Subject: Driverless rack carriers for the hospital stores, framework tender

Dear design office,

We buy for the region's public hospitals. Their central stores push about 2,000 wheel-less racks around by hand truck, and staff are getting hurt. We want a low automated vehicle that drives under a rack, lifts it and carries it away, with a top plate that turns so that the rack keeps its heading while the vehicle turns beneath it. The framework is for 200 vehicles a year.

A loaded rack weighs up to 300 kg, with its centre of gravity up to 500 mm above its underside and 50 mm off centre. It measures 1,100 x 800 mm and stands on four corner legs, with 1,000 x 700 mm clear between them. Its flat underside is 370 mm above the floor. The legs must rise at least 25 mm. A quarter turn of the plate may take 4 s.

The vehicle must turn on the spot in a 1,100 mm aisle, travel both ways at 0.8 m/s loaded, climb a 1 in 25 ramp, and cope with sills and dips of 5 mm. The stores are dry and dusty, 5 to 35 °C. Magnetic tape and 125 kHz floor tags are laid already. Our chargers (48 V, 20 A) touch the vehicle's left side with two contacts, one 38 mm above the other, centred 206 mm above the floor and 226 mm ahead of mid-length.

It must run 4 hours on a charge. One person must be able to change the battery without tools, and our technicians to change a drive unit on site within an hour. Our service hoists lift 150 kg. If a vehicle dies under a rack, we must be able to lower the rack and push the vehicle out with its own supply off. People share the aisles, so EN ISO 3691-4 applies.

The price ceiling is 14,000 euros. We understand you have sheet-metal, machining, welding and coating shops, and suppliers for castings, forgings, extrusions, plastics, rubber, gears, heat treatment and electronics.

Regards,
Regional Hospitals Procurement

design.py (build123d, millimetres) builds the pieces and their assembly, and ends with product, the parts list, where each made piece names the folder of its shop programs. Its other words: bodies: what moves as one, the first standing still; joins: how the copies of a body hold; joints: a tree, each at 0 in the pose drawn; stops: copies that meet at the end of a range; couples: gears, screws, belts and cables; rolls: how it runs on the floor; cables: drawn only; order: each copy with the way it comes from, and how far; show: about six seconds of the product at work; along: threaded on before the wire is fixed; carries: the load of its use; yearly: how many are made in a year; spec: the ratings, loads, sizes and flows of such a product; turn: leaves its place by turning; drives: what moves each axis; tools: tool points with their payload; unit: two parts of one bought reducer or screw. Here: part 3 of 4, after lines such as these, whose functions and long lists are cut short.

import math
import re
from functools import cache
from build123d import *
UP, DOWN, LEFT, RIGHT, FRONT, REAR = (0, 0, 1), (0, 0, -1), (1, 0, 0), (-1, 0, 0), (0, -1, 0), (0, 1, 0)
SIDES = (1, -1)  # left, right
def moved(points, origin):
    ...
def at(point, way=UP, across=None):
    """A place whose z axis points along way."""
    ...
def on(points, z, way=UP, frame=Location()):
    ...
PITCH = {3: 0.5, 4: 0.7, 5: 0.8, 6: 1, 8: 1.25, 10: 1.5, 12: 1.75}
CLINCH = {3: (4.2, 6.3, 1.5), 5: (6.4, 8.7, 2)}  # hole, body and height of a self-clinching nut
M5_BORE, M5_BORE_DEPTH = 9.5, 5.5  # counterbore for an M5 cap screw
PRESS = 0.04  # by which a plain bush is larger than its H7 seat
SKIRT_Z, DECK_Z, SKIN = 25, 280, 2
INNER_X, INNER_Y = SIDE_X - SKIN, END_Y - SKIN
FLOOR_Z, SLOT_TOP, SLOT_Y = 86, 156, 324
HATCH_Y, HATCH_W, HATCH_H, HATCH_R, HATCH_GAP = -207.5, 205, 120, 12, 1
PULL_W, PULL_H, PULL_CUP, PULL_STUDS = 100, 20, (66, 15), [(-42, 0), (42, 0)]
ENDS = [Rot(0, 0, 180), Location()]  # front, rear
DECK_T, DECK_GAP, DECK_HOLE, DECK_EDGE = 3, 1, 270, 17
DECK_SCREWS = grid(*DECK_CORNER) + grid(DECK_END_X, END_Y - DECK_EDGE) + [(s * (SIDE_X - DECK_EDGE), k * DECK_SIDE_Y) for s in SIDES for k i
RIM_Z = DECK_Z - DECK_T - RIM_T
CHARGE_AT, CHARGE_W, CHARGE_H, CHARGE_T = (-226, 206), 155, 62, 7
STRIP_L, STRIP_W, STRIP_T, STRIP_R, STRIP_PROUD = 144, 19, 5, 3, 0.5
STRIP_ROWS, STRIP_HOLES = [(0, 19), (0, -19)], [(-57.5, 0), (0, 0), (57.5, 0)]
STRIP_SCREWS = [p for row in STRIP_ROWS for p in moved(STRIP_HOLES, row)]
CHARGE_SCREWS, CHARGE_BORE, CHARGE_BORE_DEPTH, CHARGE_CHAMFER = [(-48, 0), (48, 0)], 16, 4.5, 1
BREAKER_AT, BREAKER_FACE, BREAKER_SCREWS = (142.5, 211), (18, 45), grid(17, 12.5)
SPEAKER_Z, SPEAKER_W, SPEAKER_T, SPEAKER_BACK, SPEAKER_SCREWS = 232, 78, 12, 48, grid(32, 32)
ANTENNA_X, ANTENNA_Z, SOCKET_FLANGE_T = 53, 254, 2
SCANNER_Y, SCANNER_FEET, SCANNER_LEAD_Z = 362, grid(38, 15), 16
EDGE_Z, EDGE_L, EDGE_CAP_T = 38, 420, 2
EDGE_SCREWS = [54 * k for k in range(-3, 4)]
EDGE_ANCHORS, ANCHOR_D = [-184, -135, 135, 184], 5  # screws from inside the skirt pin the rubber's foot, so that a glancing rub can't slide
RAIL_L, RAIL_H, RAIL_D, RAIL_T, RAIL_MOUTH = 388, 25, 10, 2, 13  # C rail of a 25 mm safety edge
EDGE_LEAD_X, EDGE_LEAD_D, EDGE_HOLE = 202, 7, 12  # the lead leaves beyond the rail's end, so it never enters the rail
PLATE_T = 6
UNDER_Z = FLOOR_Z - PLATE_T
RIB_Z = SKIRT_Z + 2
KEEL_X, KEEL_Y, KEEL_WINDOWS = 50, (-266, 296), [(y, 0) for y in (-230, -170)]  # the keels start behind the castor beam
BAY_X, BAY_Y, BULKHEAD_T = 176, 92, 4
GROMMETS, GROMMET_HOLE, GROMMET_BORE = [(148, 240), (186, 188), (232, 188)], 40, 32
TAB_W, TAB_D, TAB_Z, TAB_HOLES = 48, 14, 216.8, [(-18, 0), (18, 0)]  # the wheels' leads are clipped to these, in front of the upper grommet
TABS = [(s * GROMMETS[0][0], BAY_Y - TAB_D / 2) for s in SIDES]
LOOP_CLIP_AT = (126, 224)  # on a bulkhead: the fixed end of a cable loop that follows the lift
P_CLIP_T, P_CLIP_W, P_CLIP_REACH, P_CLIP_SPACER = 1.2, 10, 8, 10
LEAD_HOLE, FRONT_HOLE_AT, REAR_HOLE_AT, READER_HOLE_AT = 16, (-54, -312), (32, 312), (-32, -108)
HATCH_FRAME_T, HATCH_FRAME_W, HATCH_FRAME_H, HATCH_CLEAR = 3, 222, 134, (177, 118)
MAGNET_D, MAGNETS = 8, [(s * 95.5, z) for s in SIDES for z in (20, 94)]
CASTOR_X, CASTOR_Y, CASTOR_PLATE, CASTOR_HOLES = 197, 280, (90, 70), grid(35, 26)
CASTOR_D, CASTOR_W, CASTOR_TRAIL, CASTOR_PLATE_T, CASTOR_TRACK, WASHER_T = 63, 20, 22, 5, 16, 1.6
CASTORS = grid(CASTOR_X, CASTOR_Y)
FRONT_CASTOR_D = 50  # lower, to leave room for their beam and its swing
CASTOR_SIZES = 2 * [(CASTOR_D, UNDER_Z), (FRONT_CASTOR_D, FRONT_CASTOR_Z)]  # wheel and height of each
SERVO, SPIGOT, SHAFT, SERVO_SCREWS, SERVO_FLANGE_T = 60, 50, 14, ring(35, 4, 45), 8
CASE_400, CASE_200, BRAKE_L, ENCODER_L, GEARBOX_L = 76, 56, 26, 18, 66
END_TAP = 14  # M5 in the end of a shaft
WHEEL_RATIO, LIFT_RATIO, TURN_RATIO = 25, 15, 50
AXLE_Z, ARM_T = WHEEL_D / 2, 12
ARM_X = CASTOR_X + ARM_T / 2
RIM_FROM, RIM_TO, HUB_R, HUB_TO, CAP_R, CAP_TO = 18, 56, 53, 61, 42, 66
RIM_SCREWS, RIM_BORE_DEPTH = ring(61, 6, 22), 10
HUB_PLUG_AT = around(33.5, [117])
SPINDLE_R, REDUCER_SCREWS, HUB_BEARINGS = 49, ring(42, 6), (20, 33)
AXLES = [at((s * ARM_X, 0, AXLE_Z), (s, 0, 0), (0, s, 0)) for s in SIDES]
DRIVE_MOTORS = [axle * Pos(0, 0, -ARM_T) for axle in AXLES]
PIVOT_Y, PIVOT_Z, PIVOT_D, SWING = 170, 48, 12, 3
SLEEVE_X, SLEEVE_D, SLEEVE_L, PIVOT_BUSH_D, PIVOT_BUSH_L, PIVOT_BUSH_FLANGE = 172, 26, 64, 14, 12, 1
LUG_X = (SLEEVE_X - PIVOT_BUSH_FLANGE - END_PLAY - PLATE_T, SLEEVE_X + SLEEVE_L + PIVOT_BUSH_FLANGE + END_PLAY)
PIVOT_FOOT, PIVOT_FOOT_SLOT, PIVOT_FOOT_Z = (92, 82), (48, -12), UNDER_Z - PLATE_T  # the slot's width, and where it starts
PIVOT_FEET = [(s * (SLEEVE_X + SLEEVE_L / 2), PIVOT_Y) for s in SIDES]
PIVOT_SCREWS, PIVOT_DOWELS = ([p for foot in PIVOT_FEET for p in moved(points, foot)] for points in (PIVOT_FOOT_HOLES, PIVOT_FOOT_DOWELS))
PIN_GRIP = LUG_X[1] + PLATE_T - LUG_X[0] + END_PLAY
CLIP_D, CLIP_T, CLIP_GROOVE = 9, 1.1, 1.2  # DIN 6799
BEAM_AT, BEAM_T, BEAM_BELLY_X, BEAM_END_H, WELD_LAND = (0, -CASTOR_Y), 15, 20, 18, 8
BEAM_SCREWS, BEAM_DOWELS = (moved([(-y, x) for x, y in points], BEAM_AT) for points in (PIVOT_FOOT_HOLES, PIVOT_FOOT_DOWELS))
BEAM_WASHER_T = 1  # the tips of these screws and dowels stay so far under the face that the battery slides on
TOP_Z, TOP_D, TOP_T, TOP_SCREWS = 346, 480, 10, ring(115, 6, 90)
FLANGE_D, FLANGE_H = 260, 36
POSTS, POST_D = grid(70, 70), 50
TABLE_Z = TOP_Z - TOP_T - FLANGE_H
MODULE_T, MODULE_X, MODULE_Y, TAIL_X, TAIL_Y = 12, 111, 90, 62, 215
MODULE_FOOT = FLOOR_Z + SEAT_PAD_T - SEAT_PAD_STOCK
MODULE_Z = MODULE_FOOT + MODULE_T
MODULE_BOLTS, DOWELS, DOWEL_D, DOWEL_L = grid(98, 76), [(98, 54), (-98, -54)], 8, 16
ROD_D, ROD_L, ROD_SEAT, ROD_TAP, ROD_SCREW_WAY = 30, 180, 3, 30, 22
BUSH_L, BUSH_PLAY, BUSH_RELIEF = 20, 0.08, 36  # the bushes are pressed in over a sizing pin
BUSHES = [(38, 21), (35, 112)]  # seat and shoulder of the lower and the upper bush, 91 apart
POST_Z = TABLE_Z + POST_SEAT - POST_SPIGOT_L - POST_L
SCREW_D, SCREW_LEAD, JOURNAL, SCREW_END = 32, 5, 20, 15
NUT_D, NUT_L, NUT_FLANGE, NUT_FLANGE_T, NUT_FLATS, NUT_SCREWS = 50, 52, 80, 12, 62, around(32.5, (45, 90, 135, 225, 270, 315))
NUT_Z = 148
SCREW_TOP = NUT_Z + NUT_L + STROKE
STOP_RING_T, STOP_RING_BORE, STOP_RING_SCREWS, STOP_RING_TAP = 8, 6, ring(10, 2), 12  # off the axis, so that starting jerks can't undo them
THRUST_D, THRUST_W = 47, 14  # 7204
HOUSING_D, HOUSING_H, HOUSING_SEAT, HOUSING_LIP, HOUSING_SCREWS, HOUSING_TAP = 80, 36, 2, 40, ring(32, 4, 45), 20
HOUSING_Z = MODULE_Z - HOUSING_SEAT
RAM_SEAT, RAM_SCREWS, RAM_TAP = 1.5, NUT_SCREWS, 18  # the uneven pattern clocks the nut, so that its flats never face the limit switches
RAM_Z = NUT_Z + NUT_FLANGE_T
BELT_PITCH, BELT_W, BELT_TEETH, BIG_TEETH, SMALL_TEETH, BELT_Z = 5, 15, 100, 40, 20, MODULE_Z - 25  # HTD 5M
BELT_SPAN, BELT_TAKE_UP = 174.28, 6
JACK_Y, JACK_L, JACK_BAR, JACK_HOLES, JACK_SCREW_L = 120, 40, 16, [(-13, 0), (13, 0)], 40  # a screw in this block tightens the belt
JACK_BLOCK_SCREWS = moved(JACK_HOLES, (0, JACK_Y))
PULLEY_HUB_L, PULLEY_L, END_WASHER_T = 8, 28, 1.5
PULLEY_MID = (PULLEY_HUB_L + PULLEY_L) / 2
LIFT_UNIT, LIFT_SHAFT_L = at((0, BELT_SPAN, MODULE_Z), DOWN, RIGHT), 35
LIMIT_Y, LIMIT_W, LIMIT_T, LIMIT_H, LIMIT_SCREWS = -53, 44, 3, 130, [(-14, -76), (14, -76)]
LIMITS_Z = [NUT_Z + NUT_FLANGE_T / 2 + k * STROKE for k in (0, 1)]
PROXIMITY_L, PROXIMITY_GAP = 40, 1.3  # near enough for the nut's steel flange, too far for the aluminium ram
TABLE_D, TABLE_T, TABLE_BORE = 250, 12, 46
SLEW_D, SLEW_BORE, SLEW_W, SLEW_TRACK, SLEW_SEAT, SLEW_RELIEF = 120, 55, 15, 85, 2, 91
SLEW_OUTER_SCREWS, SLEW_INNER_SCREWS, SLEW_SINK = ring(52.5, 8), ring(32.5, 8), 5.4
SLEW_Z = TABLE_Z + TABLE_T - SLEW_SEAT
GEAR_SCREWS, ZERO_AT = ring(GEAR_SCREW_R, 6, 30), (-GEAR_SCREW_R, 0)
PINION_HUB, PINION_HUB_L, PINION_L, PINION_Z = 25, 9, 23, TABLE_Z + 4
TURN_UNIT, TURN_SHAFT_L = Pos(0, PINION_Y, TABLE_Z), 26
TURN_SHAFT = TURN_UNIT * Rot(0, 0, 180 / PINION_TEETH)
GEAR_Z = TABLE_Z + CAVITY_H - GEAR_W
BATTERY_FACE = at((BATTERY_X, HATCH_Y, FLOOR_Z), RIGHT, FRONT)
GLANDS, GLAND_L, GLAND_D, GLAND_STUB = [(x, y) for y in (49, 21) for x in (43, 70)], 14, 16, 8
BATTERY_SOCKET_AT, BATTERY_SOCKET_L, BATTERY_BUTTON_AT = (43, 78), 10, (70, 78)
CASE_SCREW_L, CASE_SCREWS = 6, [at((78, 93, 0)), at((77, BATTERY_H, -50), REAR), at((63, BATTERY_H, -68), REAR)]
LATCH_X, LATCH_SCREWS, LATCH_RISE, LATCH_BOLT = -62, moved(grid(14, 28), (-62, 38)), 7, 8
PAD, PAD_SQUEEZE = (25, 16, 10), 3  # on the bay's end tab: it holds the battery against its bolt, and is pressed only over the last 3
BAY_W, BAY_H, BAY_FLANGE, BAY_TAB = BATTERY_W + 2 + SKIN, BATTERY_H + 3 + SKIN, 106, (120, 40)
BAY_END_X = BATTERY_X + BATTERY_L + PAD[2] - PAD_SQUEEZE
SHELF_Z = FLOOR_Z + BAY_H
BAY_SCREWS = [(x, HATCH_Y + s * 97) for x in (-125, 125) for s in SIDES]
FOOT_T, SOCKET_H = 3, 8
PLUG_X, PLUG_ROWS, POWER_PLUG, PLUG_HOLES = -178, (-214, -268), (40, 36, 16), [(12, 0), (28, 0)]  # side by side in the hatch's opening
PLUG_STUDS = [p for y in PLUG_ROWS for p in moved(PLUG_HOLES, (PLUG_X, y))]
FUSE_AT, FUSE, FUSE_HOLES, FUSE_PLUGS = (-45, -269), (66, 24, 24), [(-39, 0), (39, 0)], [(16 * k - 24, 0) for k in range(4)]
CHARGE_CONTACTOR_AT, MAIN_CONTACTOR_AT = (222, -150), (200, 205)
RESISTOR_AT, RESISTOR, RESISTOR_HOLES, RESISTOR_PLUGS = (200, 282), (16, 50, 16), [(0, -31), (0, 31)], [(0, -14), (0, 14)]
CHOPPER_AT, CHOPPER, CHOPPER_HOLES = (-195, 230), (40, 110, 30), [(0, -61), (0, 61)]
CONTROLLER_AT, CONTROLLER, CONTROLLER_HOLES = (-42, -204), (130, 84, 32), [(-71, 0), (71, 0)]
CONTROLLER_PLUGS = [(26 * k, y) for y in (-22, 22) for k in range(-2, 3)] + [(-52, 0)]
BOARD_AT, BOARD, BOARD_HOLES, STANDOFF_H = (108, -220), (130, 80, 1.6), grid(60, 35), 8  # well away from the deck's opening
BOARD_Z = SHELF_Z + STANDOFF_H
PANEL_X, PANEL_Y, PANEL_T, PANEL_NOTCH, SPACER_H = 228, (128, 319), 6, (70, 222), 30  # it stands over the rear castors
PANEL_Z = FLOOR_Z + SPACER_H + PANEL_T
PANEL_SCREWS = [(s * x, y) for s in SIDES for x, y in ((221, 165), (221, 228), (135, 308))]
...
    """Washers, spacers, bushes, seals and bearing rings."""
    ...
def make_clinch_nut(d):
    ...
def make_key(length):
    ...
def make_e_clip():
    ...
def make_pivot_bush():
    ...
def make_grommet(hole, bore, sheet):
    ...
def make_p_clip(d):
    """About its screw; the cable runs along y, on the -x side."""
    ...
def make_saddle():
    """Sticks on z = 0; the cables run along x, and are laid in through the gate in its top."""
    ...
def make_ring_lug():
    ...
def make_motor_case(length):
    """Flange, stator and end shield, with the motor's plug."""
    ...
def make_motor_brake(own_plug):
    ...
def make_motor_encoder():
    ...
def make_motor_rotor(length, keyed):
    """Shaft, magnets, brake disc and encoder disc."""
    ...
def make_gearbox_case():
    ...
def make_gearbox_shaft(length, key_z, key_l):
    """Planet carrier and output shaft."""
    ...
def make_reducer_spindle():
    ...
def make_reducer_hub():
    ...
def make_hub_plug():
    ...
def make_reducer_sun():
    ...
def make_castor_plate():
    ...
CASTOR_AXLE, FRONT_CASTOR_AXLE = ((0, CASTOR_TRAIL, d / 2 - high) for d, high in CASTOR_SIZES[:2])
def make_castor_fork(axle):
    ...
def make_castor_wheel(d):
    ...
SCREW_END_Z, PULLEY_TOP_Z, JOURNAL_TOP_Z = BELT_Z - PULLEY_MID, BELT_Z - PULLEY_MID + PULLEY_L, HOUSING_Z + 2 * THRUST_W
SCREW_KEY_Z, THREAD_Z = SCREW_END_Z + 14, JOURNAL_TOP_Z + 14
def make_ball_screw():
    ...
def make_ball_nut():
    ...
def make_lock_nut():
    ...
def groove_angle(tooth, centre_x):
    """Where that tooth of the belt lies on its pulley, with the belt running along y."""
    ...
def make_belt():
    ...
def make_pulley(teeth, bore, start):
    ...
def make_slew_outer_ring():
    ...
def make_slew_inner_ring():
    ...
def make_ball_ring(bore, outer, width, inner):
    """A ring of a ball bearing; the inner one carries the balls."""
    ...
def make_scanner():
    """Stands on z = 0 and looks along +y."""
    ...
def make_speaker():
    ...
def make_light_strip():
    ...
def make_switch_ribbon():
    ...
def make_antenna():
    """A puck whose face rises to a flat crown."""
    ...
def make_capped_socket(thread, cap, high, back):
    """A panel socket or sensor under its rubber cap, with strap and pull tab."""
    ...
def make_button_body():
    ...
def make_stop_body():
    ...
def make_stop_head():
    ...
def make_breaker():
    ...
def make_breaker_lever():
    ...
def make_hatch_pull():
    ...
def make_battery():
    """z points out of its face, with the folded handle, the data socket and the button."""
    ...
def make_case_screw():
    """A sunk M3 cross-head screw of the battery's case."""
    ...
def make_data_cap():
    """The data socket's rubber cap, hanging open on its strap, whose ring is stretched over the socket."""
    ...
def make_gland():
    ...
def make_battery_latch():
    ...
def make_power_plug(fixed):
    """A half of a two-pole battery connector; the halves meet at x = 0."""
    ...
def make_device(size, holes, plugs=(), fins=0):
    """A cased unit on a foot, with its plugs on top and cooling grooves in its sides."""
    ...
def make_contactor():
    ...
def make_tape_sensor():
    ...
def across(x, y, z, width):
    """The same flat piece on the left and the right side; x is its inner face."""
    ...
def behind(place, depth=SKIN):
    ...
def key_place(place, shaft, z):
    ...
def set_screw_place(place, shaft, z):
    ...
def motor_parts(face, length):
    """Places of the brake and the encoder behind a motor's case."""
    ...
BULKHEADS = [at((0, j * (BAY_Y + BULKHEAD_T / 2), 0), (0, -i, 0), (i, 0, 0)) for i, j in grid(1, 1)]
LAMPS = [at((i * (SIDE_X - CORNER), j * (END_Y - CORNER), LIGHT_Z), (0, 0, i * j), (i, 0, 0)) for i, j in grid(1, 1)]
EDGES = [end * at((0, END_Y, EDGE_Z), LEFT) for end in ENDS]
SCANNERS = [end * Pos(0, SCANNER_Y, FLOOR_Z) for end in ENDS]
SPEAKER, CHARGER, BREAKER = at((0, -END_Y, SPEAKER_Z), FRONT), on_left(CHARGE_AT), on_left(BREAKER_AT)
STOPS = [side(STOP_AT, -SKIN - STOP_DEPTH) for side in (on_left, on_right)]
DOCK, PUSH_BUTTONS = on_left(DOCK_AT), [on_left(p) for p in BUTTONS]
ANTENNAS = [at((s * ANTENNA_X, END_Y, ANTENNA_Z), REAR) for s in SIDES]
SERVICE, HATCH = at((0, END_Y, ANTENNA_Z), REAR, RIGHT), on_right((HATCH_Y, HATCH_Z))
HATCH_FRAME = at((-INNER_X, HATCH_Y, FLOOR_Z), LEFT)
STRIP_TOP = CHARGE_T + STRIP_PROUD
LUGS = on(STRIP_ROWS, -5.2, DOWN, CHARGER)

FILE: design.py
CASTOR_PLACES = [Pos(*castor, high) for castor, (_, high) in zip(CASTORS, CASTOR_SIZES)]
REAR_CASTORS, FRONT_CASTORS = CASTOR_PLACES[::2], CASTOR_PLACES[1::2]
TO_BEAM = Pos(*BEAM_AT) * Rot(0, 0, 90) * Pos(*PIVOT_FEET[0]).inverse()  # from the left rocker's pivot to the castor beam's
FEET, SLEEVES = on(PIVOT_FEET, PIVOT_FOOT_Z), across(SLEEVE_X, PIVOT_Y, PIVOT_Z, SLEEVE_L)
PIVOT_LUGS = [p for x in LUG_X for p in across(x, PIVOT_Y, PIVOT_Z, PLATE_T)]
SLEEVE_ENDS = [at((s * x, PIVOT_Y, PIVOT_Z), (s * way, 0, 0)) for s in SIDES for x, way in ((SLEEVE_X, -1), (SLEEVE_X + SLEEVE_L, 1))]
PINS = [at((s * LUG_X[0], PIVOT_Y, PIVOT_Z), (s, 0, 0), UP) for s in SIDES]
DOWEL_PLACES = on(DOWELS, UNDER_Z) + on([(0, 0)], TOP_Z - TOP_T - 11) + on(PIVOT_DOWELS, PIVOT_FOOT_Z) + on(BEAM_DOWELS, FLOOR_Z - BEAM_WASHER_T - DOWEL_L)
LIFT_MOTOR, TURN_MOTOR = (unit * Pos(0, 0, -GEARBOX_L) for unit in (LIFT_UNIT, TURN_UNIT))
BIG_PULLEY, SMALL_PULLEY = Pos(0, 0, SCREW_END_Z), LIFT_UNIT * Pos(0, 0, MODULE_Z - BELT_Z - PULLEY_MID)
SHAFT_ENDS = [at((0, 0, SCREW_END_Z), DOWN), LIFT_UNIT * Pos(0, 0, LIFT_SHAFT_L)]
JACK = Pos(0, JACK_Y, MODULE_Z + JACK_BAR / 2)
LIFT_KEY_Z, TURN_KEY_Z = 20, 15
PINION = TURN_SHAFT * Pos(0, 0, PINION_Z - TABLE_Z)
POST_PLACES = [Pos(x, y, POST_Z) * Rot(0, 0, math.degrees(math.atan2(y, x))) for x, y in POSTS]

PROXIMITIES = [at((0, -NUT_FLANGE / 2 - PROXIMITY_GAP, z), FRONT) for z in LIMITS_Z] + [at((*ZERO_AT, TABLE_Z + TABLE_T), DOWN)]
POWER_PLUGS = [Pos(PLUG_X, y, SHELF_Z) for y in PLUG_ROWS]
CONTACTORS = [Pos(*MAIN_CONTACTOR_AT, PANEL_Z), Pos(*CHARGE_CONTACTOR_AT, FLOOR_Z)]
MOTOR_CLIPS, SIGNAL_CLIPS = ([at((x + side * math.copysign(TAB_HOLES[1][0], x), y, TAB_Z + P_CLIP_SPACER), UP, (side * x, 0, 0)) for x, y in TABS] for side in SIDES)
LOOP_CLIPS = [at((s * LOOP_CLIP_AT[0], y + P_CLIP_SPACER, LOOP_CLIP_AT[1]), REAR, (s, 0, 0)) for s, y in ((-1, BAY_Y + BULKHEAD_T), (1, BAY_Y + BULKHEAD_T), (-1, -BAY_Y))]
CLIPS = MOTOR_CLIPS + SIGNAL_CLIPS + LOOP_CLIPS
# Cable saddles, by the piece that they stick to
SADDLES = {"Battery bay-1": on([(x, -141) for x in (-150, -50, 50, 150)] + [(100, -277)], SHELF_Z),
           "Slot wall-1": [at((-120, -345, ROOF_Z))],
           "Slot wall-2": [at((190, 345, ROOF_Z), UP, REAR), at((-195, 345, ROOF_Z))],
           "Base plate-1": [end * at((130, 372, UNDER_Z), DOWN) for end in ENDS],
           "Shell-1": [at((-INNER_X, 215, 186), LEFT)]}
TAG_READER = at((*READER_AT, UNDER_Z), DOWN)

if __name__ == "__main__":
    driver, lamp_ring = make_device(DRIVER, DRIVER_HOLES, DRIVER_PLUGS, 12), make_sleeve(14, 20, 1.7)
    brake_relay = make_device(BRAKE_RELAY, BRAKE_RELAY_HOLES, BRAKE_RELAY_PLUGS)
    assembly = Compound(children=[
        Pos(0, 0, UNDER_Z) * make_base_plate(),  # Base plate-1
        Pos(0, 0, FLOOR_Z) * make_seat_pad(),  # Seat pad-1
        *[p * make_keel() for p in across(KEEL_X, 0, (RIB_Z + UNDER_Z) / 2, PLATE_T)],  # Keel
        *[p * make_bulkhead() for p in BULKHEADS],  # Bulkhead
        *[p * make_clip_tab() for p in on(TABS, TAB_Z - PLATE_T)],  # Clip tab
        *[p * make_wheel_house() for p in ENDS[::-1]],  # Wheel house
        *[p * make_slot_wall() for p in ENDS],  # Slot wall
        Location() * make_shell(),  # Shell-1
        *[p * make_skirt() for p in ENDS],  # Skirt
        HATCH_FRAME * make_hatch_frame(),  # Hatch frame-1
        *[p * make_stop_pocket() for p in STOPS],  # Stop pocket
        *[p * Pos(0, 0, -SKIN) * make_stop_plate() for p in STOPS],  # Stop plate
        Pos(0, 0, RIM_Z) * make_deck_rim(),  # Deck rim-1
        Pos(0, 0, DECK_Z - DECK_T) * make_deck(),  # Deck-1
        *[p * make_sunk_screw(4, 8) for p in on(DECK_SCREWS, DECK_Z)],  # Deck screw
        *[b * Pos(*g) * make_grommet(GROMMET_HOLE, GROMMET_BORE, BULKHEAD_T) for b in BULKHEADS for g in GROMMETS],  # Grommet
        *[end * at((0, SLOT_Y - SKIN / 2, FLOOR_Z + SCANNER_LEAD_Z), REAR) * make_grommet(LEAD_HOLE, 12, SKIN) for end in ENDS],  # Scanner grommet
        *[p * make_grommet(LEAD_HOLE, 13, PLATE_T) for p in on(LEAD_HOLES, UNDER_Z + PLATE_T / 2)],  # Floor grommet
        *[p * make_p_clip(10) for p in MOTOR_CLIPS],  # Motor lead clip
        LOOP_CLIPS[0] * make_p_clip(8),  # Turn lead clip-1
        *[p * make_p_clip(5) for p in SIGNAL_CLIPS + LOOP_CLIPS[1:]],  # Signal lead clip
        *[p * Pos(0, 0, -P_CLIP_SPACER) * make_sleeve(4.3, 8, P_CLIP_SPACER) for p in CLIPS],  # Clip spacer
        *[p * Pos(0, 0, 2 * P_CLIP_T) * make_button_screw(4, 16) for p in CLIPS],  # Clip screw
        *[p * make_saddle() for places in SADDLES.values() for p in places],  # Cable saddle

        *[p * make_castor_plate() for p in REAR_CASTORS],  # Castor plate
        *[p * make_castor_fork(CASTOR_AXLE) for p in REAR_CASTORS],  # Castor fork
        *[p * at((s * CASTOR_TRACK, *CASTOR_AXLE[1:]), LEFT) * make_castor_wheel(CASTOR_D) for p in REAR_CASTORS for s in SIDES],  # Castor wheel
        *[p * make_castor_plate() for p in FRONT_CASTORS],  # Front castor plate
        *[p * make_castor_fork(FRONT_CASTOR_AXLE) for p in FRONT_CASTORS],  # Front castor fork
        *[p * at((s * CASTOR_TRACK, *FRONT_CASTOR_AXLE[1:]), LEFT) * make_castor_wheel(FRONT_CASTOR_D) for p in FRONT_CASTORS for s in SIDES],  # Front castor wheel
        *[p * make_sleeve(6.4, 12, WASHER_T) for c in CASTOR_PLACES for p in on(CASTOR_HOLES, -CASTOR_PLATE_T, DOWN, c)],  # Castor washer
        *[p * make_cap_screw(6, 12) for c in CASTOR_PLACES for p in on(CASTOR_HOLES, -CASTOR_PLATE_T - WASHER_T, DOWN, c)],  # Castor screw
        at((*BEAM_AT, PIVOT_Z), FRONT) * Pos(0, 0, -BEAM_T / 2) * make_castor_beam(),  # Castor beam-1
        *[p * turn * make_beam_seat() for p, turn in zip(FRONT_CASTORS, ENDS[::-1])],  # Beam seat

        *[p * make_swing_arm() for p in across(ARM_X - ARM_T, 0, AXLE_Z, ARM_T)],  # Swing arm
        *[p * make_pivot_sleeve() for p in (*SLEEVES, TO_BEAM * SLEEVES[0])],  # Pivot sleeve
        *[p * make_castor_seat() for p in REAR_CASTORS],  # Castor seat
        *[p * make_pivot_bush() for p in SLEEVE_ENDS + [TO_BEAM * end for end in SLEEVE_ENDS[:2]]],  # Pivot bush
        *[p * make_pivot_foot() for p in (*FEET, TO_BEAM * FEET[0])],  # Pivot foot
        *[p * make_pivot_lug() for p in PIVOT_LUGS + [TO_BEAM * lug for lug in PIVOT_LUGS[::2]]],  # Pivot lug
        *[p * make_sleeve(6.4, 10, BEAM_WASHER_T) for p in on(BEAM_SCREWS, PIVOT_FOOT_Z, DOWN)],  # Beam washer
        *[p * make_cap_screw(6, 12) for p in on(PIVOT_SCREWS, PIVOT_FOOT_Z, DOWN) + on(BEAM_SCREWS, PIVOT_FOOT_Z - BEAM_WASHER_T, DOWN)],  # Pivot screw
        *[p * make_pivot_pin() for p in (*PINS, TO_BEAM * PINS[0])],  # Pivot pin
        *[p * Pos(0, 0, PIN_GRIP + (CLIP_GROOVE - CLIP_T) / 2) * make_e_clip() for p in (*PINS, TO_BEAM * PINS[0])],  # Pivot clip
        *[p * make_motor_case(CASE_400) for p in DRIVE_MOTORS],  # Drive motor stator
        *[p * make_motor_rotor(CASE_400, True) for p in DRIVE_MOTORS],  # Drive motor rotor
        *[motor_parts(p, CASE_400)[0] * make_motor_brake(True) for p in DRIVE_MOTORS],  # Drive motor brake
        *[motor_parts(p, CASE_400)[1] * make_motor_encoder() for p in DRIVE_MOTORS],  # Drive motor encoder
        *[key_place(p, SHAFT, 17) * make_key(20) for p in DRIVE_MOTORS],  # Drive motor key
        *[p * make_cap_screw(5, 16) for m in DRIVE_MOTORS for p in on(SERVO_SCREWS, -SERVO_FLANGE_T, DOWN, m)],  # Drive motor screw
        *[p * make_reducer_spindle() for p in AXLES],  # Reducer spindle
        *[p * make_reducer_sun() for p in AXLES],  # Reducer sun
        *[p * make_reducer_hub() for p in AXLES],  # Reducer hub
        *[p * make_hub_plug() for a in AXLES for p in on(HUB_PLUG_AT, CAP_TO, UP, a)],  # Hub plug
        *[a * Pos(0, 0, z) * make_ball_ring(65, 85, 10, True) for a in AXLES for z in HUB_BEARINGS],  # Hub bearing inner ring
        *[a * Pos(0, 0, z) * make_ball_ring(65, 85, 10, False) for a in AXLES for z in HUB_BEARINGS],  # Hub bearing outer ring
        *[a * Pos(0, 0, 11) * make_sleeve(65, 85, 8, 0.5) for a in AXLES],  # Hub shaft seal
        *[p * make_cap_screw(6, 20) for a in AXLES for p in on(REDUCER_SCREWS, -ARM_T, DOWN, a)],  # Reducer screw
        *[p * make_wheel_rim() for p in AXLES],  # Wheel rim
        *[p * make_tyre() for p in AXLES],  # Tyre
        *[p * make_cap_screw(5, 35) for a in AXLES for p in on(RIM_SCREWS, RIM_TO - RIM_BORE_DEPTH, UP, a)],  # Rim screw

        Pos(0, 0, MODULE_FOOT) * make_module_base(),  # Module base-1
        *[p * make_sleeve(0, DOWEL_D, DOWEL_L, 0.8) for p in DOWEL_PLACES],  # Dowel
        *[p * make_cap_screw(10, 20) for p in on(MODULE_BOLTS, UNDER_Z, DOWN)],  # Module screw
        *[p * make_guide_rod() for p in on(POSTS, MODULE_Z - ROD_SEAT)],  # Guide rod
        *[p * make_cap_screw(12, 30) for p in on(POSTS, MODULE_FOOT, DOWN)],  # Rod screw
        *[p * make_buffer() for p in on(POSTS, MODULE_Z)],  # Buffer
        Pos(0, 0, HOUSING_Z) * make_bearing_housing(),  # Bearing housing-1
        *[p * make_sunk_screw(6, 25) for p in on(HOUSING_SCREWS, MODULE_FOOT, DOWN)],  # Housing screw
        *[Pos(0, 0, HOUSING_Z + k * THRUST_W) * make_ball_ring(JOURNAL, THRUST_D, THRUST_W, True) for k in (0, 1)],  # Screw bearing inner ring
        *[Pos(0, 0, HOUSING_Z + k * THRUST_W) * make_ball_ring(JOURNAL, THRUST_D, THRUST_W, False) for k in (0, 1)],  # Screw bearing outer ring
        Location() * make_ball_screw(),  # Ball screw-1
        Pos(0, 0, NUT_Z) * make_ball_nut(),  # Ball nut-1
        at((0, 0, HOUSING_Z), DOWN) * make_lock_nut(),  # Bearing lock nut-1
        Pos(0, 0, SCREW_TOP) * make_stop_ring(),  # Stop ring-1
        *[p * make_sunk_screw(5, 16) for p in on(STOP_RING_SCREWS, SCREW_TOP + STOP_RING_T)],  # Stop ring screw
        BIG_PULLEY * make_pulley(BIG_TEETH, SCREW_END, groove_angle(BELT_TEETH - 5, 0)),  # Screw pulley-1
        key_place(Location(), SCREW_END, SCREW_KEY_Z) * make_key(20),  # Screw key-1
        set_screw_place(BIG_PULLEY, SCREW_END, PULLEY_HUB_L / 2) * make_set_screw(),  # Set screw-1
        SMALL_PULLEY * make_pulley(SMALL_TEETH, SHAFT, 180 - groove_angle(39, BELT_SPAN)),  # Motor pulley-1
        key_place(LIFT_UNIT, SHAFT, LIFT_KEY_Z) * make_key(20),  # Lift key-1
        set_screw_place(SMALL_PULLEY, SHAFT, PULLEY_HUB_L / 2) * make_set_screw(),  # Set screw-2
        *[p * make_sleeve(5.3, 25, END_WASHER_T) for p in SHAFT_ENDS],  # End washer
        *[p * Pos(0, 0, END_WASHER_T) * make_cap_screw(5, 12) for p in SHAFT_ENDS],  # End screw
        Pos(0, 0, BELT_Z) * Rot(0, 0, 90) * make_belt(),  # Belt-1
        JACK * make_jack_block(),  # Jack block-1
        *[p * make_sunk_screw(5, 20) for p in on(JACK_BLOCK_SCREWS, MODULE_FOOT, DOWN)],  # Jack block screw
        JACK * at((0, BELT_SPAN - SERVO / 2 - JACK_SCREW_L - JACK_Y, 0), FRONT) * make_jack_screw(),  # Jack screw-1
        JACK * at((0, JACK_BAR / 2, 0), REAR) * make_nut(5, 8, 4.7),  # Jack nut-1
        LIFT_UNIT * make_gearbox_case(),  # Lift gearbox-1
        LIFT_UNIT * make_gearbox_shaft(LIFT_SHAFT_L, LIFT_KEY_Z, 20),  # Lift gearbox shaft-1
        LIFT_MOTOR * make_motor_case(CASE_200),  # Lift motor stator-1
        LIFT_MOTOR * make_motor_rotor(CASE_200, False),  # Lift motor rotor-1
        motor_parts(LIFT_MOTOR, CASE_200)[0] * make_motor_brake(True),  # Lift motor brake-1
        motor_parts(LIFT_MOTOR, CASE_200)[1] * make_motor_encoder(),  # Lift motor encoder-1
        *[p * make_cap_screw(5, 20) for p in on(SERVO_SCREWS, MODULE_T, UP, LIFT_UNIT)],  # Lift gearbox screw
        Location() * make_belt_guard(),  # Belt guard-1
        *[p * make_button_screw(4, 6) for p in on(GUARD_SCREWS, UNDER_Z - SKIN, DOWN)],  # Guard screw
        Pos(0, 0, MODULE_Z) * make_limit_bracket(),  # Limit bracket-1
        *[p * make_cap_screw(5, 12) for p in on(LIMIT_SCREWS, MODULE_Z + LIMIT_T)],  # Limit bracket screw
        *[p * make_sleeve(0, 8, PROXIMITY_L, 0.4) for p in PROXIMITIES],  # Proximity switch
        *[at((0, y, z), way) * make_nut(8, 13, 4) for z in LIMITS_Z for y, way in ((LIMIT_Y, REAR), (LIMIT_Y - LIMIT_T, FRONT))],  # Switch nut
        at((*ZERO_AT, TABLE_Z), DOWN) * make_nut(8, 13, 4),  # Switch nut-5

        Pos(0, 0, RAM_Z) * make_ram(),  # Ram-1
        *[p * make_cap_screw(8, 25) for p in on(NUT_SCREWS, NUT_Z, DOWN)],  # Ball nut screw
        Pos(0, 0, TABLE_Z) * make_lift_table(),  # Lift table-1
        *[p * make_sunk_screw(6, 20) for p in on(RAM_SCREWS, TABLE_Z + RELIEF_Z)],  # Ram screw
        *[p * make_post() for p in POST_PLACES],  # Post
        *[p * make_sleeve(ROD_D + BUSH_PLAY, BUSHES[0][0] + PRESS, BUSH_L, 0.6) for p in on(POSTS, POST_Z + BUSHES[0][1] - BUSH_L)],  # Post bush
        *[p * make_sleeve(ROD_D + BUSH_PLAY, BUSHES[1][0] + PRESS, BUSH_L, 0.6) for p in on(POSTS, POST_Z + BUSHES[1][1] - BUSH_L)],  # Upper post bush
        *[p * make_sunk_screw(12, 30) for p in on(POSTS, TABLE_Z + TABLE_T)],  # Post screw
        TURN_UNIT * make_gearbox_case(),  # Turn gearbox-1
        TURN_SHAFT * make_gearbox_shaft(TURN_SHAFT_L, TURN_KEY_Z, 20),  # Turn gearbox shaft-1
        TURN_MOTOR * make_motor_case(CASE_200),  # Turn motor stator-1
        TURN_MOTOR * make_motor_rotor(CASE_200, False),  # Turn motor rotor-1
        motor_parts(TURN_MOTOR, CASE_200)[0] * make_motor_brake(False),  # Turn motor brake-1
        motor_parts(TURN_MOTOR, CASE_200)[1] * make_motor_encoder(),  # Turn motor encoder-1
        *[p * make_cap_screw(5, 16) for p in on(TURN_SCREWS, TABLE_Z + TABLE_T - M5_BORE_DEPTH)],  # Turn gearbox screw
        PINION * make_pinion(),  # Pinion-1
        key_place(TURN_SHAFT, SHAFT, TURN_KEY_Z) * make_key(20),  # Turn key-1
        set_screw_place(PINION, SHAFT, PINION_HUB_L / 2) * make_set_screw(),  # Set screw-3
        Pos(0, 0, SLEW_Z) * make_slew_outer_ring(),  # Slewing bearing outer ring-1
        Pos(0, 0, SLEW_Z) * make_slew_inner_ring(),  # Slewing bearing inner ring-1
        *[p * make_cap_screw(5, 16) for p in on(SLEW_OUTER_SCREWS, SLEW_Z + SLEW_W - SLEW_SINK)],  # Slewing bearing screw
        Pos(0, 0, GEAR_Z) * make_ring_gear(),  # Ring gear-1
        at((*ZERO_AT, GEAR_Z), DOWN) * make_button_screw(4, 6),  # Zero flag screw-1
        Pos(0, 0, TABLE_Z) * make_plate_flange(),  # Plate flange-1
        *[p * make_sunk_screw(5, 20) for p in on(GEAR_SCREWS, TABLE_Z + FLANGE_H)],  # Gear screw
        *[p * make_cap_screw(5, 16) for p in on(SLEW_INNER_SCREWS, TABLE_Z + FLANGE_H - M5_BORE_DEPTH)],  # Flange screw
        Pos(0, 0, TOP_Z - TOP_T) * make_top_plate(),  # Top plate-1
        *[p * make_sunk_screw(8, 30) for p in on(TOP_SCREWS, TOP_Z)],  # Top plate screw

        *[p * make_scanner() for p in SCANNERS],  # Scanner
        *[p * make_cap_screw(3, 8) for p in on(BASE_TAPS[3], FLOOR_Z + 3)],  # Scanner screw
        *[p * make_edge_rail() for p in EDGES],  # Edge rail
        *[e * at((RAIL_T, 0, z), LEFT) * make_button_screw(3, 6) for e in EDGES for z in EDGE_SCREWS],  # Rail screw
        *[e * at((-SKIN, 0, z), RIGHT) * make_clinch_nut(3) for e in EDGES for z in EDGE_SCREWS],  # Rail nut
        *[e * at((-SKIN, 0, z), RIGHT) * make_clinch_nut(ANCHOR_D) for e in EDGES for z in EDGE_ANCHORS],  # Anchor nut
        *[e * at((-SKIN - CLINCH[ANCHOR_D][2], 0, z), RIGHT) * make_button_screw(ANCHOR_D, 16) for e in EDGES for z in EDGE_ANCHORS],  # Anchor screw
        *[e * at((-SKIN / 2, 0, EDGE_LEAD_X), LEFT) * make_grommet(EDGE_HOLE, 4.5, SKIN) for e in EDGES],  # Edge grommet
        *[p * make_edge_rubber() for p in EDGES],  # Edge rubber
        *[p * make_switch_ribbon() for p in EDGES],  # Switch ribbon
        *[e * at((0, 0, s * EDGE_L / 2), (0, 0, s)) * make_edge_cap() for e in EDGES for s in SIDES],  # Edge cap
        *[p * make_lens() for p in LAMPS],  # Lens
        *[p * make_light_strip() for p in LAMPS],  # Light strip
        SPEAKER * make_speaker(),  # Speaker-1
        *[p * make_button_screw(4, 10) for p in on(SPEAKER_SCREWS, -SKIN, DOWN, SPEAKER)],  # Speaker screw
        *[p * make_antenna() for p in ANTENNAS],  # Antenna
        *[behind(p) * make_nut(12, 15, 3) for p in (*ANTENNAS, DOCK)],  # Panel nut
        SERVICE * Pos(0, 0, SOCKET_FLANGE_T) * make_capped_socket(16, 22, 10, 16 + SOCKET_FLANGE_T),  # Service socket-1
        SERVICE * make_sleeve(16, 25, SOCKET_FLANGE_T, 0.4),  # Socket flange-1
        behind(SERVICE) * make_nut(16, 19, 3),  # Socket nut-1
        DOCK * make_capped_socket(12, 15, 4, 24),  # Docking sensor-1
        CHARGER * make_charge_insulator(),  # Charge insulator-1
        *[p * make_contact_strip() for p in on(STRIP_ROWS, STRIP_TOP - STRIP_T, UP, CHARGER)],  # Contact strip
        *[p * make_sunk_screw(6, 16) for p in on([s for s in STRIP_SCREWS if s[0]], STRIP_TOP, UP, CHARGER)],  # Strip screw
        *[p * make_sunk_screw(6, 25) for p in on(STRIP_ROWS, STRIP_TOP, UP, CHARGER)],  # Terminal screw
        *[p * make_nut(6, 10, 5.2) for p in on(STRIP_SCREWS, 0, DOWN, CHARGER)],  # Strip nut
        *[p * make_ring_lug() for p in LUGS],  # Ring lug
        *[p * Pos(0, 0, 1) * make_nut(6, 10, 5.2) for p in LUGS],  # Terminal nut
        *[p * make_sleeve(5.3, 15, 1) for p in on(CHARGE_SCREWS, CHARGE_T - CHARGE_BORE_DEPTH, UP, CHARGER)],  # Insulator washer
        *[p * make_button_screw(5, 10) for p in on(CHARGE_SCREWS, CHARGE_T - CHARGE_BORE_DEPTH + 1, UP, CHARGER)],  # Insulator screw
        *[p * make_clinch_nut(5) for p in on(CHARGE_SCREWS, -SKIN, DOWN, CHARGER)],  # Clinch nut
        BREAKER * make_breaker(),  # Breaker-1
        BREAKER * make_breaker_lever(),  # Breaker lever-1
        *[p * make_button_screw(3, 8) for p in on(BREAKER_SCREWS, 0, UP, BREAKER)],  # Breaker screw
        *[p * make_button_body() for p in PUSH_BUTTONS],  # Push button
        PUSH_BUTTONS[0] * Pos(0, 0, 0.5) * lamp_ring,  # Start ring-1
        PUSH_BUTTONS[1] * Pos(0, 0, 0.5) * lamp_ring,  # Halt ring-1
        PUSH_BUTTONS[2] * Pos(0, 0, 0.5) * lamp_ring,  # Reset ring-1
        *[behind(p) * make_nut(22, 25, 3) for p in PUSH_BUTTONS],  # Button nut
        *[p * make_stop_body() for p in STOPS],  # Stop button body
        *[p * make_stop_head() for p in STOPS],  # Stop button head
        *[behind(p) * make_nut(22, 27, 6) for p in STOPS],  # Stop button nut

        *[p * make_tape_bracket() for p in ENDS],  # Tape bracket
        *[p * make_tape_sensor() for p in ENDS],  # Tape sensor
        *[end * at((x, TAPE_Y - SKIN, z), FRONT) * make_button_screw(4, 8) for end in ENDS for x, z in TAPE_SCREWS],  # Tape sensor screw
        *[p * make_button_screw(4, 6) for p in on(both_ends(TAPE_BRACKET_SCREWS), UNDER_Z - SKIN, DOWN)],  # Tape bracket screw
        TAG_READER * make_device(READER, READER_HOLES),  # Tag reader-1
        *[p * make_button_screw(5, 8) for p in on(READER_HOLES, FOOT_T, UP, TAG_READER)],  # Reader screw
        Pos(0, HATCH_Y, FLOOR_Z) * make_battery_bay(),  # Battery bay-1

        *[p * make_button_screw(5, 8) for p in on(BAY_SCREWS, FLOOR_Z + SKIN)],  # Bay screw
        at((BAY_END_X, HATCH_Y, SHELF_Z - BAY_TAB[1] + PAD[1]), RIGHT) * make_battery_pad(),  # Battery pad-1
        BATTERY_FACE * make_battery(),  # Battery-1
        *[p * make_gland() for p in on(GLANDS, 0, UP, BATTERY_FACE)],  # Battery gland
        *[BATTERY_FACE * p * make_case_screw() for p in CASE_SCREWS],  # Battery screw
        BATTERY_FACE * Pos(*BATTERY_SOCKET_AT, 3.5) * make_data_cap(),  # Battery cap-1
        BATTERY_FACE * make_battery_latch(),  # Battery latch-1
        *[p * make_button_screw(4, 8) for p in on(LATCH_SCREWS, 1.5, UP, BATTERY_FACE)],  # Latch screw
        HATCH * Pos(0, 0, -SKIN) * make_hatch(),  # Hatch-1
        HATCH * make_hatch_pull(),  # Hatch pull-1
        *[p * make_nut(4, 7, 3.2) for p in on(PULL_STUDS, -SKIN, DOWN, HATCH)],  # Pull nut
        *[p * make_sleeve(0, MAGNET_D, HATCH_FRAME_T, 0.2) for p in on(MAGNETS, 0, UP, HATCH_FRAME)],  # Magnet
        POWER_PLUGS[0] * make_power_plug(True),  # Power socket-1
        POWER_PLUGS[0] * make_power_plug(False),  # Power plug-1
        POWER_PLUGS[1] * make_power_plug(True),  # Charge socket-1
        POWER_PLUGS[1] * make_power_plug(False),  # Charge plug-1
        *[p * make_sleeve(0, 3, 25) for p in on(PLUG_STUDS, SHELF_Z - SKIN)],  # Plug stud
        *[p * make_nut(3, 5.5, 2.4) for p in on(PLUG_STUDS, SHELF_Z + POWER_PLUG[2])],  # Plug nut
        Pos(*FUSE_AT, SHELF_Z) * make_device(FUSE, FUSE_HOLES, FUSE_PLUGS),  # Fuse box-1
        *[p * make_contactor() for p in CONTACTORS],  # Contactor
        Pos(*CONTROLLER_AT, SHELF_Z) * make_device(CONTROLLER, CONTROLLER_HOLES, CONTROLLER_PLUGS),  # Controller-1
        *[p * make_sleeve(0, 4, 10) for p in on(SHELF_STUDS, SHELF_Z - SKIN)],  # Shelf stud
        *[p * make_nut(4, 7, 3.2) for p in on(SHELF_STUDS, SHELF_Z + FOOT_T)],  # Shelf nut
        Pos(*BOARD_AT, BOARD_Z) * make_io_board(),  # IO board-1
        *[p * make_sleeve(3, CLINCH[3][0], SKIN + STANDOFF_H) for p in on(moved(BOARD_HOLES, BOARD_AT), SHELF_Z - SKIN)],  # Standoff
        *[p * make_button_screw(3, 6) for p in on(moved(BOARD_HOLES, BOARD_AT), BOARD_Z + BOARD[2])],  # Board screw
        Pos(0, 0, PANEL_Z - PANEL_T) * make_panel(),  # Panel-1
        *[p * make_sleeve(5.3, 10, SPACER_H) for p in on(PANEL_SCREWS, FLOOR_Z)],  # Spacer
        *[p * make_cap_screw(5, 45) for p in on(PANEL_SCREWS, PANEL_Z)],  # Panel screw
        *[p * driver for p in on(DRIVERS, PANEL_Z)],  # Servo driver
        Pos(*CONVERTER_AT, ROOF_Z) * make_device(CONVERTER, CONVERTER_HOLES, CONVERTER_PLUGS, 6),  # Converter-1
        Pos(*BUS_AT, PANEL_Z) * make_device(BUS, BUS_HOLES, BUS_PLUGS),  # Bus block-1
        Pos(*RELAY_AT, PANEL_Z) * make_device(RELAY, RELAY_HOLES, RELAY_PLUGS),  # Safety relay-1
        *[p * brake_relay for p in on(BRAKE_RELAYS, PANEL_Z)],  # Brake relay
        Pos(*RESISTOR_AT, PANEL_Z) * make_device(RESISTOR, RESISTOR_HOLES, RESISTOR_PLUGS),  # Precharge resistor-1
        Pos(*CHOPPER_AT, PANEL_Z) * make_device(CHOPPER, CHOPPER_HOLES, [(0, 0)], 10),  # Brake chopper-1
        *[p * make_button_screw(4, 8) for p in on(PANEL_DEVICE_SCREWS, PANEL_Z + FOOT_T) + on(FLOOR_SCREWS, FLOOR_Z + FOOT_T)],  # Device screw
        Pos(*RADIO_AT, ROOF_Z) * make_device(RADIO, RADIO_HOLES, RADIO_PLUGS),  # Radio-1
        *[p * make_sleeve(0, 4, 10) for p in on(LEDGE_STUDS, SLOT_TOP)],  # Radio stud
        *[p * make_nut(4, 7, 3.2) for p in on(LEDGE_STUDS, ROOF_Z + FOOT_T)],  # Radio nut
    ])


# ---------------------------------------------------------------- the product

STEEL, ALUMINIUM = "mild steel S235", "aluminium 6061-T6"
ORANGE, BLACK, ZINC, DARK, BRIGHT = "#fa6432 paint", "#1b1c1f paint", "zinc steel", "blackened steel", "stainless steel"


def made(name, material, finish, **words):
    return {name: {"folder": name.lower().replace(" ", "_"), "material": material, "finish": finish, **words}}


def standard(size, *names, **words):
    return {name: {"bought": size, **words} for name in names}


def unit(title, *parts):
    """A bought unit. Each part: its name, material, finish, grams and threads."""
    return {name: {"bought": title, "material": material, "finish": finish, "grams": grams, "threads": threads} for name, material, finish, grams, *threads in parts}


def thread(d, start, end, pitch=None, male=False):
    return {"male": male, "d": d, "pitch": pitch or PITCH[d], "from": start, "to": end}


def tapped(d, points, z0, z1):
    return [thread(d, (*p, z0), (*p, z1)) for p in points]


def axial(d, z0, z1, pitch=None, male=False):
    return thread(d, (0, 0, z0), (0, 0, z1), pitch, male)


def servo(name, title, stator, rotor):
    return unit(title, (f"{name} motor stator", "aluminium", "black paint", stator), (f"{name} motor rotor", "steel", "steel", rotor),
                (f"{name} motor brake", "steel", "black paint", 380), (f"{name} motor encoder", "PA6", "black plastic", 90))


def geared_servo(name, ratio, shaft, bearings=""):
    title = f"servo motor 48 V 200 W 0.64 N m 3000 rpm, brake 24 V, 17-bit encoder, with planetary gearbox {ratio}:1{bearings}"
    return servo(name, title, 520, 230) | unit(title, (f"{name} gearbox", "steel", "black paint", 780, *tapped(5, SERVO_SCREWS, 0, -12)),
                                               (f"{name} gearbox shaft", "steel", "steel", 320, axial(5, shaft, shaft - END_TAP)))


def pulley(name, teeth, bore, grams):
    screw = thread(5, (0, bore / 2 + 6, PULLEY_HUB_L / 2), (0, bore / 2, PULLEY_HUB_L / 2))
    return unit(f"timing pulley HTD 5M, {teeth} teeth, 15 wide, two flanges, bore {bore} with keyway", (name, "aluminium", "aluminium", grams, screw))


def copies(piece, *numbers):
    return [f"{piece}-{k}" for k in numbers]


def every(piece, count, batch=1):
    """That many copies of a piece: the first lot, or a later one."""
    return copies(piece, *range((batch - 1) * count + 1, batch * count + 1))


def one_each(k, *pieces):
    return [f"{piece}-{k}" for piece in pieces]


def put(names, *moves, **words):
    """A step of assembly. Each move is a way and a length, from the place outward."""
    names = [names] if isinstance(names, str) else names
    if len(moves) == 1:
        return {"put": names, "from": moves[0][0], "travel": moves[0][1], **words}
    return {"put": names, **({"path": [[length * c for c in way] for way, length in moves]} if moves else {}), **words}


def group(name, *steps):
    return {"group": name, "steps": list(steps)}


def hinge(name, on_body, point, axis, **words):
    return {"name": name, "type": "hinge", "on": on_body, "moves": name, "at": point, "axis": axis, **words}


def back(way):
    return tuple(-c for c in way)


HANDS = [(1, "left", LEFT), (2, "right", RIGHT)]
TIPS = [(1, FRONT), (2, REAR)]
MOTOR = ("motor stator", "motor rotor", "motor brake", "motor encoder")
OUT = (UP, 300)
# Plate, fork and twin wheels of each castor
CASTOR_PARTS = dict(enumerate([one_each(k, f"{kind} plate", f"{kind} fork") + every(f"{kind} wheel", 2, k) for k in (1, 2) for kind in ("Castor", "Front castor")], 1))

PIECES = {
    **{name: words for piece in ("Shell", "Skirt", "Base plate", "Keel", "Bulkhead", "Slot wall", "Deck rim", "Seat pad", "Clip tab",
                                  "Wheel house", "Hatch frame", "Stop pocket", "Stop plate", "Hatch")
       for name, words in made(piece, STEEL, ORANGE).items()},
    **{name: words for piece in ("Battery bay", "Belt guard", "Swing arm", "Pivot sleeve", "Castor seat", "Pivot foot", "Pivot lug", "Module base", "Jack block", "Limit bracket", "Stop ring")
       for name, words in made(piece, STEEL, ZINC).items()},
    **made("Lift table", STEEL, ZINC, threads=[thread(8, (*ZERO_AT, 0), (*ZERO_AT, TABLE_T), 1)]),
    **made("Deck", STEEL, BLACK), **made("Lens", "acrylic", "#3d9bff plastic"),
    **made("Edge rail", "aluminium 6063-T6", "aluminium"), **made("Edge rubber", "rubber EPDM", "black rubber"), **made("Edge cap", "rubber EPDM", "black rubber"),
    **made("Charge insulator", "phenolic laminate", "#17a558 plastic"), **made("Contact strip", "copper", "copper"), **made("Battery pad", "foam", "black foam"),
    **made("Tape bracket", "aluminium 5052-H32", "aluminium"), **made("Pivot pin", "alloy steel 42CrMo4", "steel"), **made("Panel", "aluminium 5052-H32", "aluminium"),
    **made("Wheel rim", STEEL, "#6c665e paint"),
    **made("Tyre", "TPU", "#5a5e50 rubber"),
    **made("Guide rod", "hardened shaft steel", "steel"), **made("Buffer", "rubber NBR", "black rubber"), **made("Post", ALUMINIUM, "aluminium"), **made("Bearing housing", "steel C45", DARK), **made("Ram", ALUMINIUM, BLACK),
    **made("Ring gear", "steel C45", DARK), **made("Pinion", "steel C45", "steel"), **made("Plate flange", ALUMINIUM, "aluminium"), **made("Top plate", ALUMINIUM, "aluminium"),
    **made("IO board", "FR4", "green"), **made("Castor beam", STEEL, ZINC), **made("Beam seat", STEEL, ZINC),

    # Every screw of the drive units, castors, lift and turn module, top plate and safety edges is set with medium threadlocker
    **standard("ISO4762 M3x8", "Scanner screw"), **standard("ISO4762 M5x12", "Limit bracket screw", "End screw"), **standard("ISO4762 M5x45", "Panel screw"),
    **standard("ISO4762 M5x16", "Drive motor screw", "Turn gearbox screw", "Slewing bearing screw", "Flange screw"), **standard("ISO4762 M5x20", "Lift gearbox screw"),
    **standard("ISO4762 M5x35", "Rim screw", finish=DARK), **standard("ISO4762 M6x20", "Reducer screw"), **standard("ISO4762 M6x12", "Castor screw", "Pivot screw"),
    **standard("ISO4017 M5x40", "Jack screw"), **standard("ISO4762 M8x25", "Ball nut screw"), **standard("ISO4762 M10x20", "Module screw"), **standard("ISO4762 M12x30", "Rod screw"),
    **standard("ISO10642 M4x8", "Deck screw", finish=DARK), **standard("ISO10642 M5x20", "Gear screw", "Jack block screw"), **standard("ISO10642 M6x16", "Strip screw", finish=BRIGHT), **standard("ISO10642 M6x20", "Ram screw"),
    **standard("ISO10642 M6x25", "Housing screw", "Terminal screw", finish=BRIGHT), **standard("ISO10642 M5x16", "Stop ring screw"), **standard("ISO10642 M8x30", "Top plate screw", finish=BRIGHT),
    **standard("ISO10642 M12x30", "Post screw"), **standard("ISO7380 M3x6", "Rail screw", "Board screw"), **standard("ISO7380 M3x8", "Breaker screw", finish=BRIGHT), **standard("ISO7380 M4x6", "Guard screw", "Tape bracket screw", "Zero flag screw"),
    **standard("ISO7380 M4x8", "Tape sensor screw", "Latch screw", "Device screw"), **standard("ISO7380 M4x10", "Speaker screw"),
    **standard("ISO7380 M5x8", "Reader screw", "Bay screw"), **standard("ISO7380 M5x10", "Insulator screw"), **standard("ISO7380 M5x16", "Anchor screw"),
    **standard("ISO4026 M5x5", "Set screw"), **standard("ISO4032 M3", "Plug nut"), **standard("ISO4032 M4", "Pull nut", "Radio nut", "Shelf nut"), **standard("ISO4032 M6", "Strip nut", "Terminal nut"), **standard("ISO4032 M5", "Jack nut"),
    **standard("ISO7089 M6", "Castor washer"), **standard("ISO2338 8x16", "Dowel"), **standard("DIN6799 9", "Pivot clip"), **standard("CLINCH M5", "Clinch nut", "Anchor nut"), **standard("MAGNET 8x3", "Magnet"),
    **standard("parallel key DIN6885 A 5 x 5 x 20, steel C45", "Drive motor key", "Screw key", "Lift key", "Turn key", material="steel", finish="steel", grams=4),
    **unit("flanged composite bush 12 x 14 x 12, flange 20", ("Pivot bush", "steel", "tin-plated steel", 5)), **unit("mudguard washer 5.3 x 25 x 1.5", ("End washer", "steel", ZINC, 5.5)),
    **unit("sintered bronze bush 30 x 38 x 20", ("Post bush", "bronze", "bronze", 57)), **unit("sintered bronze bush 30 x 35 x 20", ("Upper post bush", "bronze", "bronze", 34)),
    **unit("aluminium round spacer M5 x 30, plain, outside 10", ("Spacer", "aluminium", "aluminium", 4.6)), **unit("large washer ISO 7093 M5, black", ("Insulator washer", "steel", DARK, 1)),
    **unit("ribbed lock washer 6.4 x 10 x 1", ("Beam washer", "steel", ZINC, 0.4)),
    **standard("CLINCH M3", "Rail nut"), **standard("STANDOFF M3x10", "Standoff"), **standard("STUD M3x25", "Plug stud"), **standard("STUD M4x10", "Radio stud", "Shelf stud"),
    **unit("moulded cable clip for 10 mm, one M4 screw", ("Motor lead clip", "PA6", "black plastic", 1)), **unit("moulded cable clip for 8 mm, one M4 screw", ("Turn lead clip", "PA6", "black plastic", 0.8)),
    **unit("moulded cable clip for 5 mm, one M4 screw", ("Signal lead clip", "PA6", "black plastic", 0.6)), **unit("self-adhesive cable saddle 30 x 30", ("Cable saddle", "PA6", "black plastic", 4)),
    **unit("aluminium round spacer M4 x 10, plain, outside 8", ("Clip spacer", "aluminium", "aluminium", 1)), **standard("ISO7380 M4x16", "Clip screw"),
    # The small grommets are split: a lead's plug goes through the bare hole first
    **unit("rubber grommet for a 40 mm hole", ("Grommet", "rubber", "black rubber", 8)), **unit("split rubber grommet for a 16 mm hole, bore 12", ("Scanner grommet", "rubber", "black rubber", 1.5)),
    **unit("split rubber grommet for a 16 mm hole, bore 13", ("Floor grommet", "rubber", "black rubber", 1)), **unit("split rubber grommet for a 12 mm hole", ("Edge grommet", "rubber", "black rubber", 0.8)),

    **unit("low twin-wheel swivel castor 63 mm, polyurethane, 250 kg", ("Castor plate", "steel", ZINC, 320), ("Castor fork", "steel", ZINC, 380), ("Castor wheel", "PA6", "#b5352a plastic", 110)),
    **unit("low twin-wheel swivel castor 50 mm, polyurethane, 200 kg", ("Front castor plate", "steel", ZINC, 320), ("Front castor fork", "steel", ZINC, 360), ("Front castor wheel", "PA6", "#b5352a plastic", 70)),
    **servo("Drive", "servo motor 48 V 400 W 1.27 N m 3000 rpm, brake 24 V 0.64 N m for holding and emergency stops, 17-bit encoder", 760, 340),
    **unit("planetary wheel reducer 25:1, 80 N m, 3 kN radial", ("Reducer spindle", "steel", "steel", 1250, *tapped(6, REDUCER_SCREWS, 0, 9)), ("Reducer sun", "steel", "steel", 110),
           ("Reducer hub", "steel", "#39424a paint", 1750, *tapped(5, RIM_SCREWS, RIM_FROM, 10)), ("Hub plug", "steel", ZINC, 2), ("Hub shaft seal", "steel", "black rubber", 22),
           ("Hub bearing inner ring", "steel", "steel", 70), ("Hub bearing outer ring", "steel", "steel", 55)),
    **geared_servo("Lift", LIFT_RATIO, LIFT_SHAFT_L), **geared_servo("Turn", TURN_RATIO, TURN_SHAFT_L, ", output on tapered rollers, 3 kN radial"),
    **unit("ball screw 32 x 5 with flanged nut, 18.8 kN, ends machined", ("Ball nut", "steel", "steel", 620),
           ("Ball screw", "steel", "steel", 980, axial(JOURNAL, PULLEY_TOP_Z, HOUSING_Z + 2, 1, True), *tapped(5, STOP_RING_SCREWS, SCREW_TOP, SCREW_TOP - STOP_RING_TAP),
            axial(5, SCREW_END_Z, SCREW_END_Z + END_TAP))),
    **unit("bearing lock nut M20 x 1, self-locking", ("Bearing lock nut", "steel", DARK, 35, axial(JOURNAL, 0, 10, 1))),
    **unit("angular contact ball bearing 7204 B, 20 x 47 x 14, sealed", ("Screw bearing inner ring", "steel", "steel", 58), ("Screw bearing outer ring", "steel", "steel", 52)),
    **unit("bolted crossed roller bearing 55 x 120 x 15, static 29.5 kN", ("Slewing bearing outer ring", "steel", "steel", 631),
           ("Slewing bearing inner ring", "steel", "steel", 369, *tapped(5, SLEW_INNER_SCREWS, SLEW_W, 0))),
    **pulley("Screw pulley", BIG_TEETH, SCREW_END, 170), **pulley("Motor pulley", SMALL_TEETH, SHAFT, 40),
    **standard("timing belt round-tooth 5 mm, 15 wide, endless, 500 long, 100 teeth", "Belt", material="rubber", finish="black rubber", grams=30, flexible=True),

    # Buttons, breaker lever, battery bolt and hatch pull move inside their units, and have no joints here
    **unit("inductive proximity switch M8 x 1, 24 V PNP, flush, 2 mm", ("Proximity switch", "stainless steel", "stainless steel", 14, axial(8, 0, PROXIMITY_L, 1, True))),
    **unit("thin nut M8 x 1", ("Switch nut", "brass", "nickel", 3, axial(8, 0, 4, 1))),
    **unit("laser scanner 270 degrees, 8 m, two OSSD outputs and a warning-field output, switched field sets, 24 V 3 W", ("Scanner", "PC", "#121315 plastic", 190)),
    **unit("safety edge switch ribbon, four-wire, 24 V", ("Switch ribbon", "rubber", "black rubber", 35)),
    **unit("blue LED strip 24 V 1.5 W, self-adhesive", ("Light strip", "silicone", "#bfe6ff plastic", 6)),
    **unit("voice alarm speaker 24 V 5 W, 78 mm", ("Speaker", "ABS", "#6b7078 plastic", 160, *tapped(4, SPEAKER_SCREWS, 0, 9.5))),
    **unit("puck antenna 2.4 GHz, M12 stud", ("Antenna", "ABS", "black plastic", 40, axial(12, 0, -14, 1, True))),
    **unit("panel nut M12 x 1", ("Panel nut", "brass", "nickel", 2, axial(12, 0, 3, 1))), **unit("panel nut M16 x 1", ("Socket nut", "brass", "nickel", 3, axial(16, 0, 3, 1))),
    **unit("service socket M16, 8 poles, with rubber cap", ("Service socket", "PA6", "black plastic", 14, axial(16, -SOCKET_FLANGE_T, -SOCKET_FLANGE_T - 16, 1, True)), ("Socket flange", "brass", "nickel", 4)),
    **unit("infrared docking sensor M12, 24 V, with rubber hood", ("Docking sensor", "PA6", "black plastic", 12, axial(12, 0, -24, 1, True))),
    **unit("insulated ring terminal M6, 6 mm2", ("Ring lug", "copper", "tin", 3)),
    **unit("circuit breaker 1 pole 63 A 60 V DC, with panel clips", ("Breaker", "PA6", "#e4e4e0 plastic", 120, *tapped(3, BREAKER_SCREWS, -SKIN, -8)), ("Breaker lever", "PA6", "black plastic", 2)),
    **unit("metal push button 22 mm, momentary, 2 A, ring lit 24 V", ("Push button", "stainless steel", "stainless steel", 34, axial(22, 0, -16, 1, True)),
           ("Start ring", "PC", "#19c37d plastic", 1), ("Halt ring", "PC", "#e5484d plastic", 1), ("Reset ring", "PC", "#e8b923 plastic", 1)),
    **unit("panel nut M22 x 1", ("Button nut", "brass", "nickel", 3, axial(22, 0, 3, 1))),
    **unit("one-piece emergency stop 22 mm, 40 mm mushroom, twist release, 2 NC 3 A", ("Stop button body", "PA6", "black plastic", 30, axial(22, 0, -13, 1.5, True)), ("Stop button head", "PA6", "#c8161d plastic", 18)),
    **unit("fixing ring M22 x 1.5", ("Stop button nut", "PA6", "black plastic", 2, axial(22, 0, 6, 1.5))),
    **unit("magnetic tape guide sensor, 16 points, CAN, 24 V", ("Tape sensor", "aluminium", "black paint", 230, *[thread(4, (x, TAPE_Y, z), (x, TAPE_Y + 8, z)) for x, z in TAPE_SCREWS])),
    **unit("RFID floor tag reader 125 kHz, 24 V", ("Tag reader", "ABS", "black plastic", 240)),
    **unit("LiFePO4 battery 48 V 20 Ah, 60 A, 100 A for 10 s, with BMS protection, thermistor and RS-485", ("Battery", "steel", "#e9e9e4 paint", 11800, *tapped(4, LATCH_SCREWS, 0, -8),
           *[thread(GLAND_D, (*p, 0), (*p, -GLAND_STUB - 3), 1.5) for p in GLANDS], *[thread(3, tuple(p.position), tuple((p * Pos(0, 0, -CASE_SCREW_L)).position)) for p in CASE_SCREWS]),
           ("Battery gland", "PA6", "black plastic", 6, axial(GLAND_D, 0, -GLAND_STUB, 1.5, True)), ("Battery screw", "steel", ZINC, 0.5, axial(3, -2, -CASE_SCREW_L, male=True)), ("Battery cap", "rubber", "black rubber", 3)),
    **unit("barrel bolt 72 mm", ("Battery latch", "stainless steel", "stainless steel", 85)),
    **unit("folding flush pull 100 x 20, M4 studs", ("Hatch pull", "zinc", "chrome", 55, *[thread(4, (*p, 0), (*p, -8), male=True) for p in PULL_STUDS])),
    **unit("battery connector 2 poles 80 A, contacts for 10 mm2, grey", ("Power socket", "PC", "grey plastic", 30), ("Power plug", "PC", "grey plastic", 30)),
    **unit("battery connector 2 poles 80 A, contacts for 10 mm2, red", ("Charge socket", "PC", "red plastic", 30), ("Charge plug", "PC", "red plastic", 30)),
    **unit("covered fuse box, two ways, 58 V: 80 A and 30 A", ("Fuse box", "PA6", "black plastic", 80)),
    **unit("DC contactor 100 A, coil 24 V 2 W, mirror contact, shrouded terminals", ("Contactor", "PA6", "black plastic", 200)),
    **unit("AGV motion controller 24 V 8 W, 2 CAN, RS-485, Ethernet", ("Controller", "aluminium", "dark grey paint", 380)),
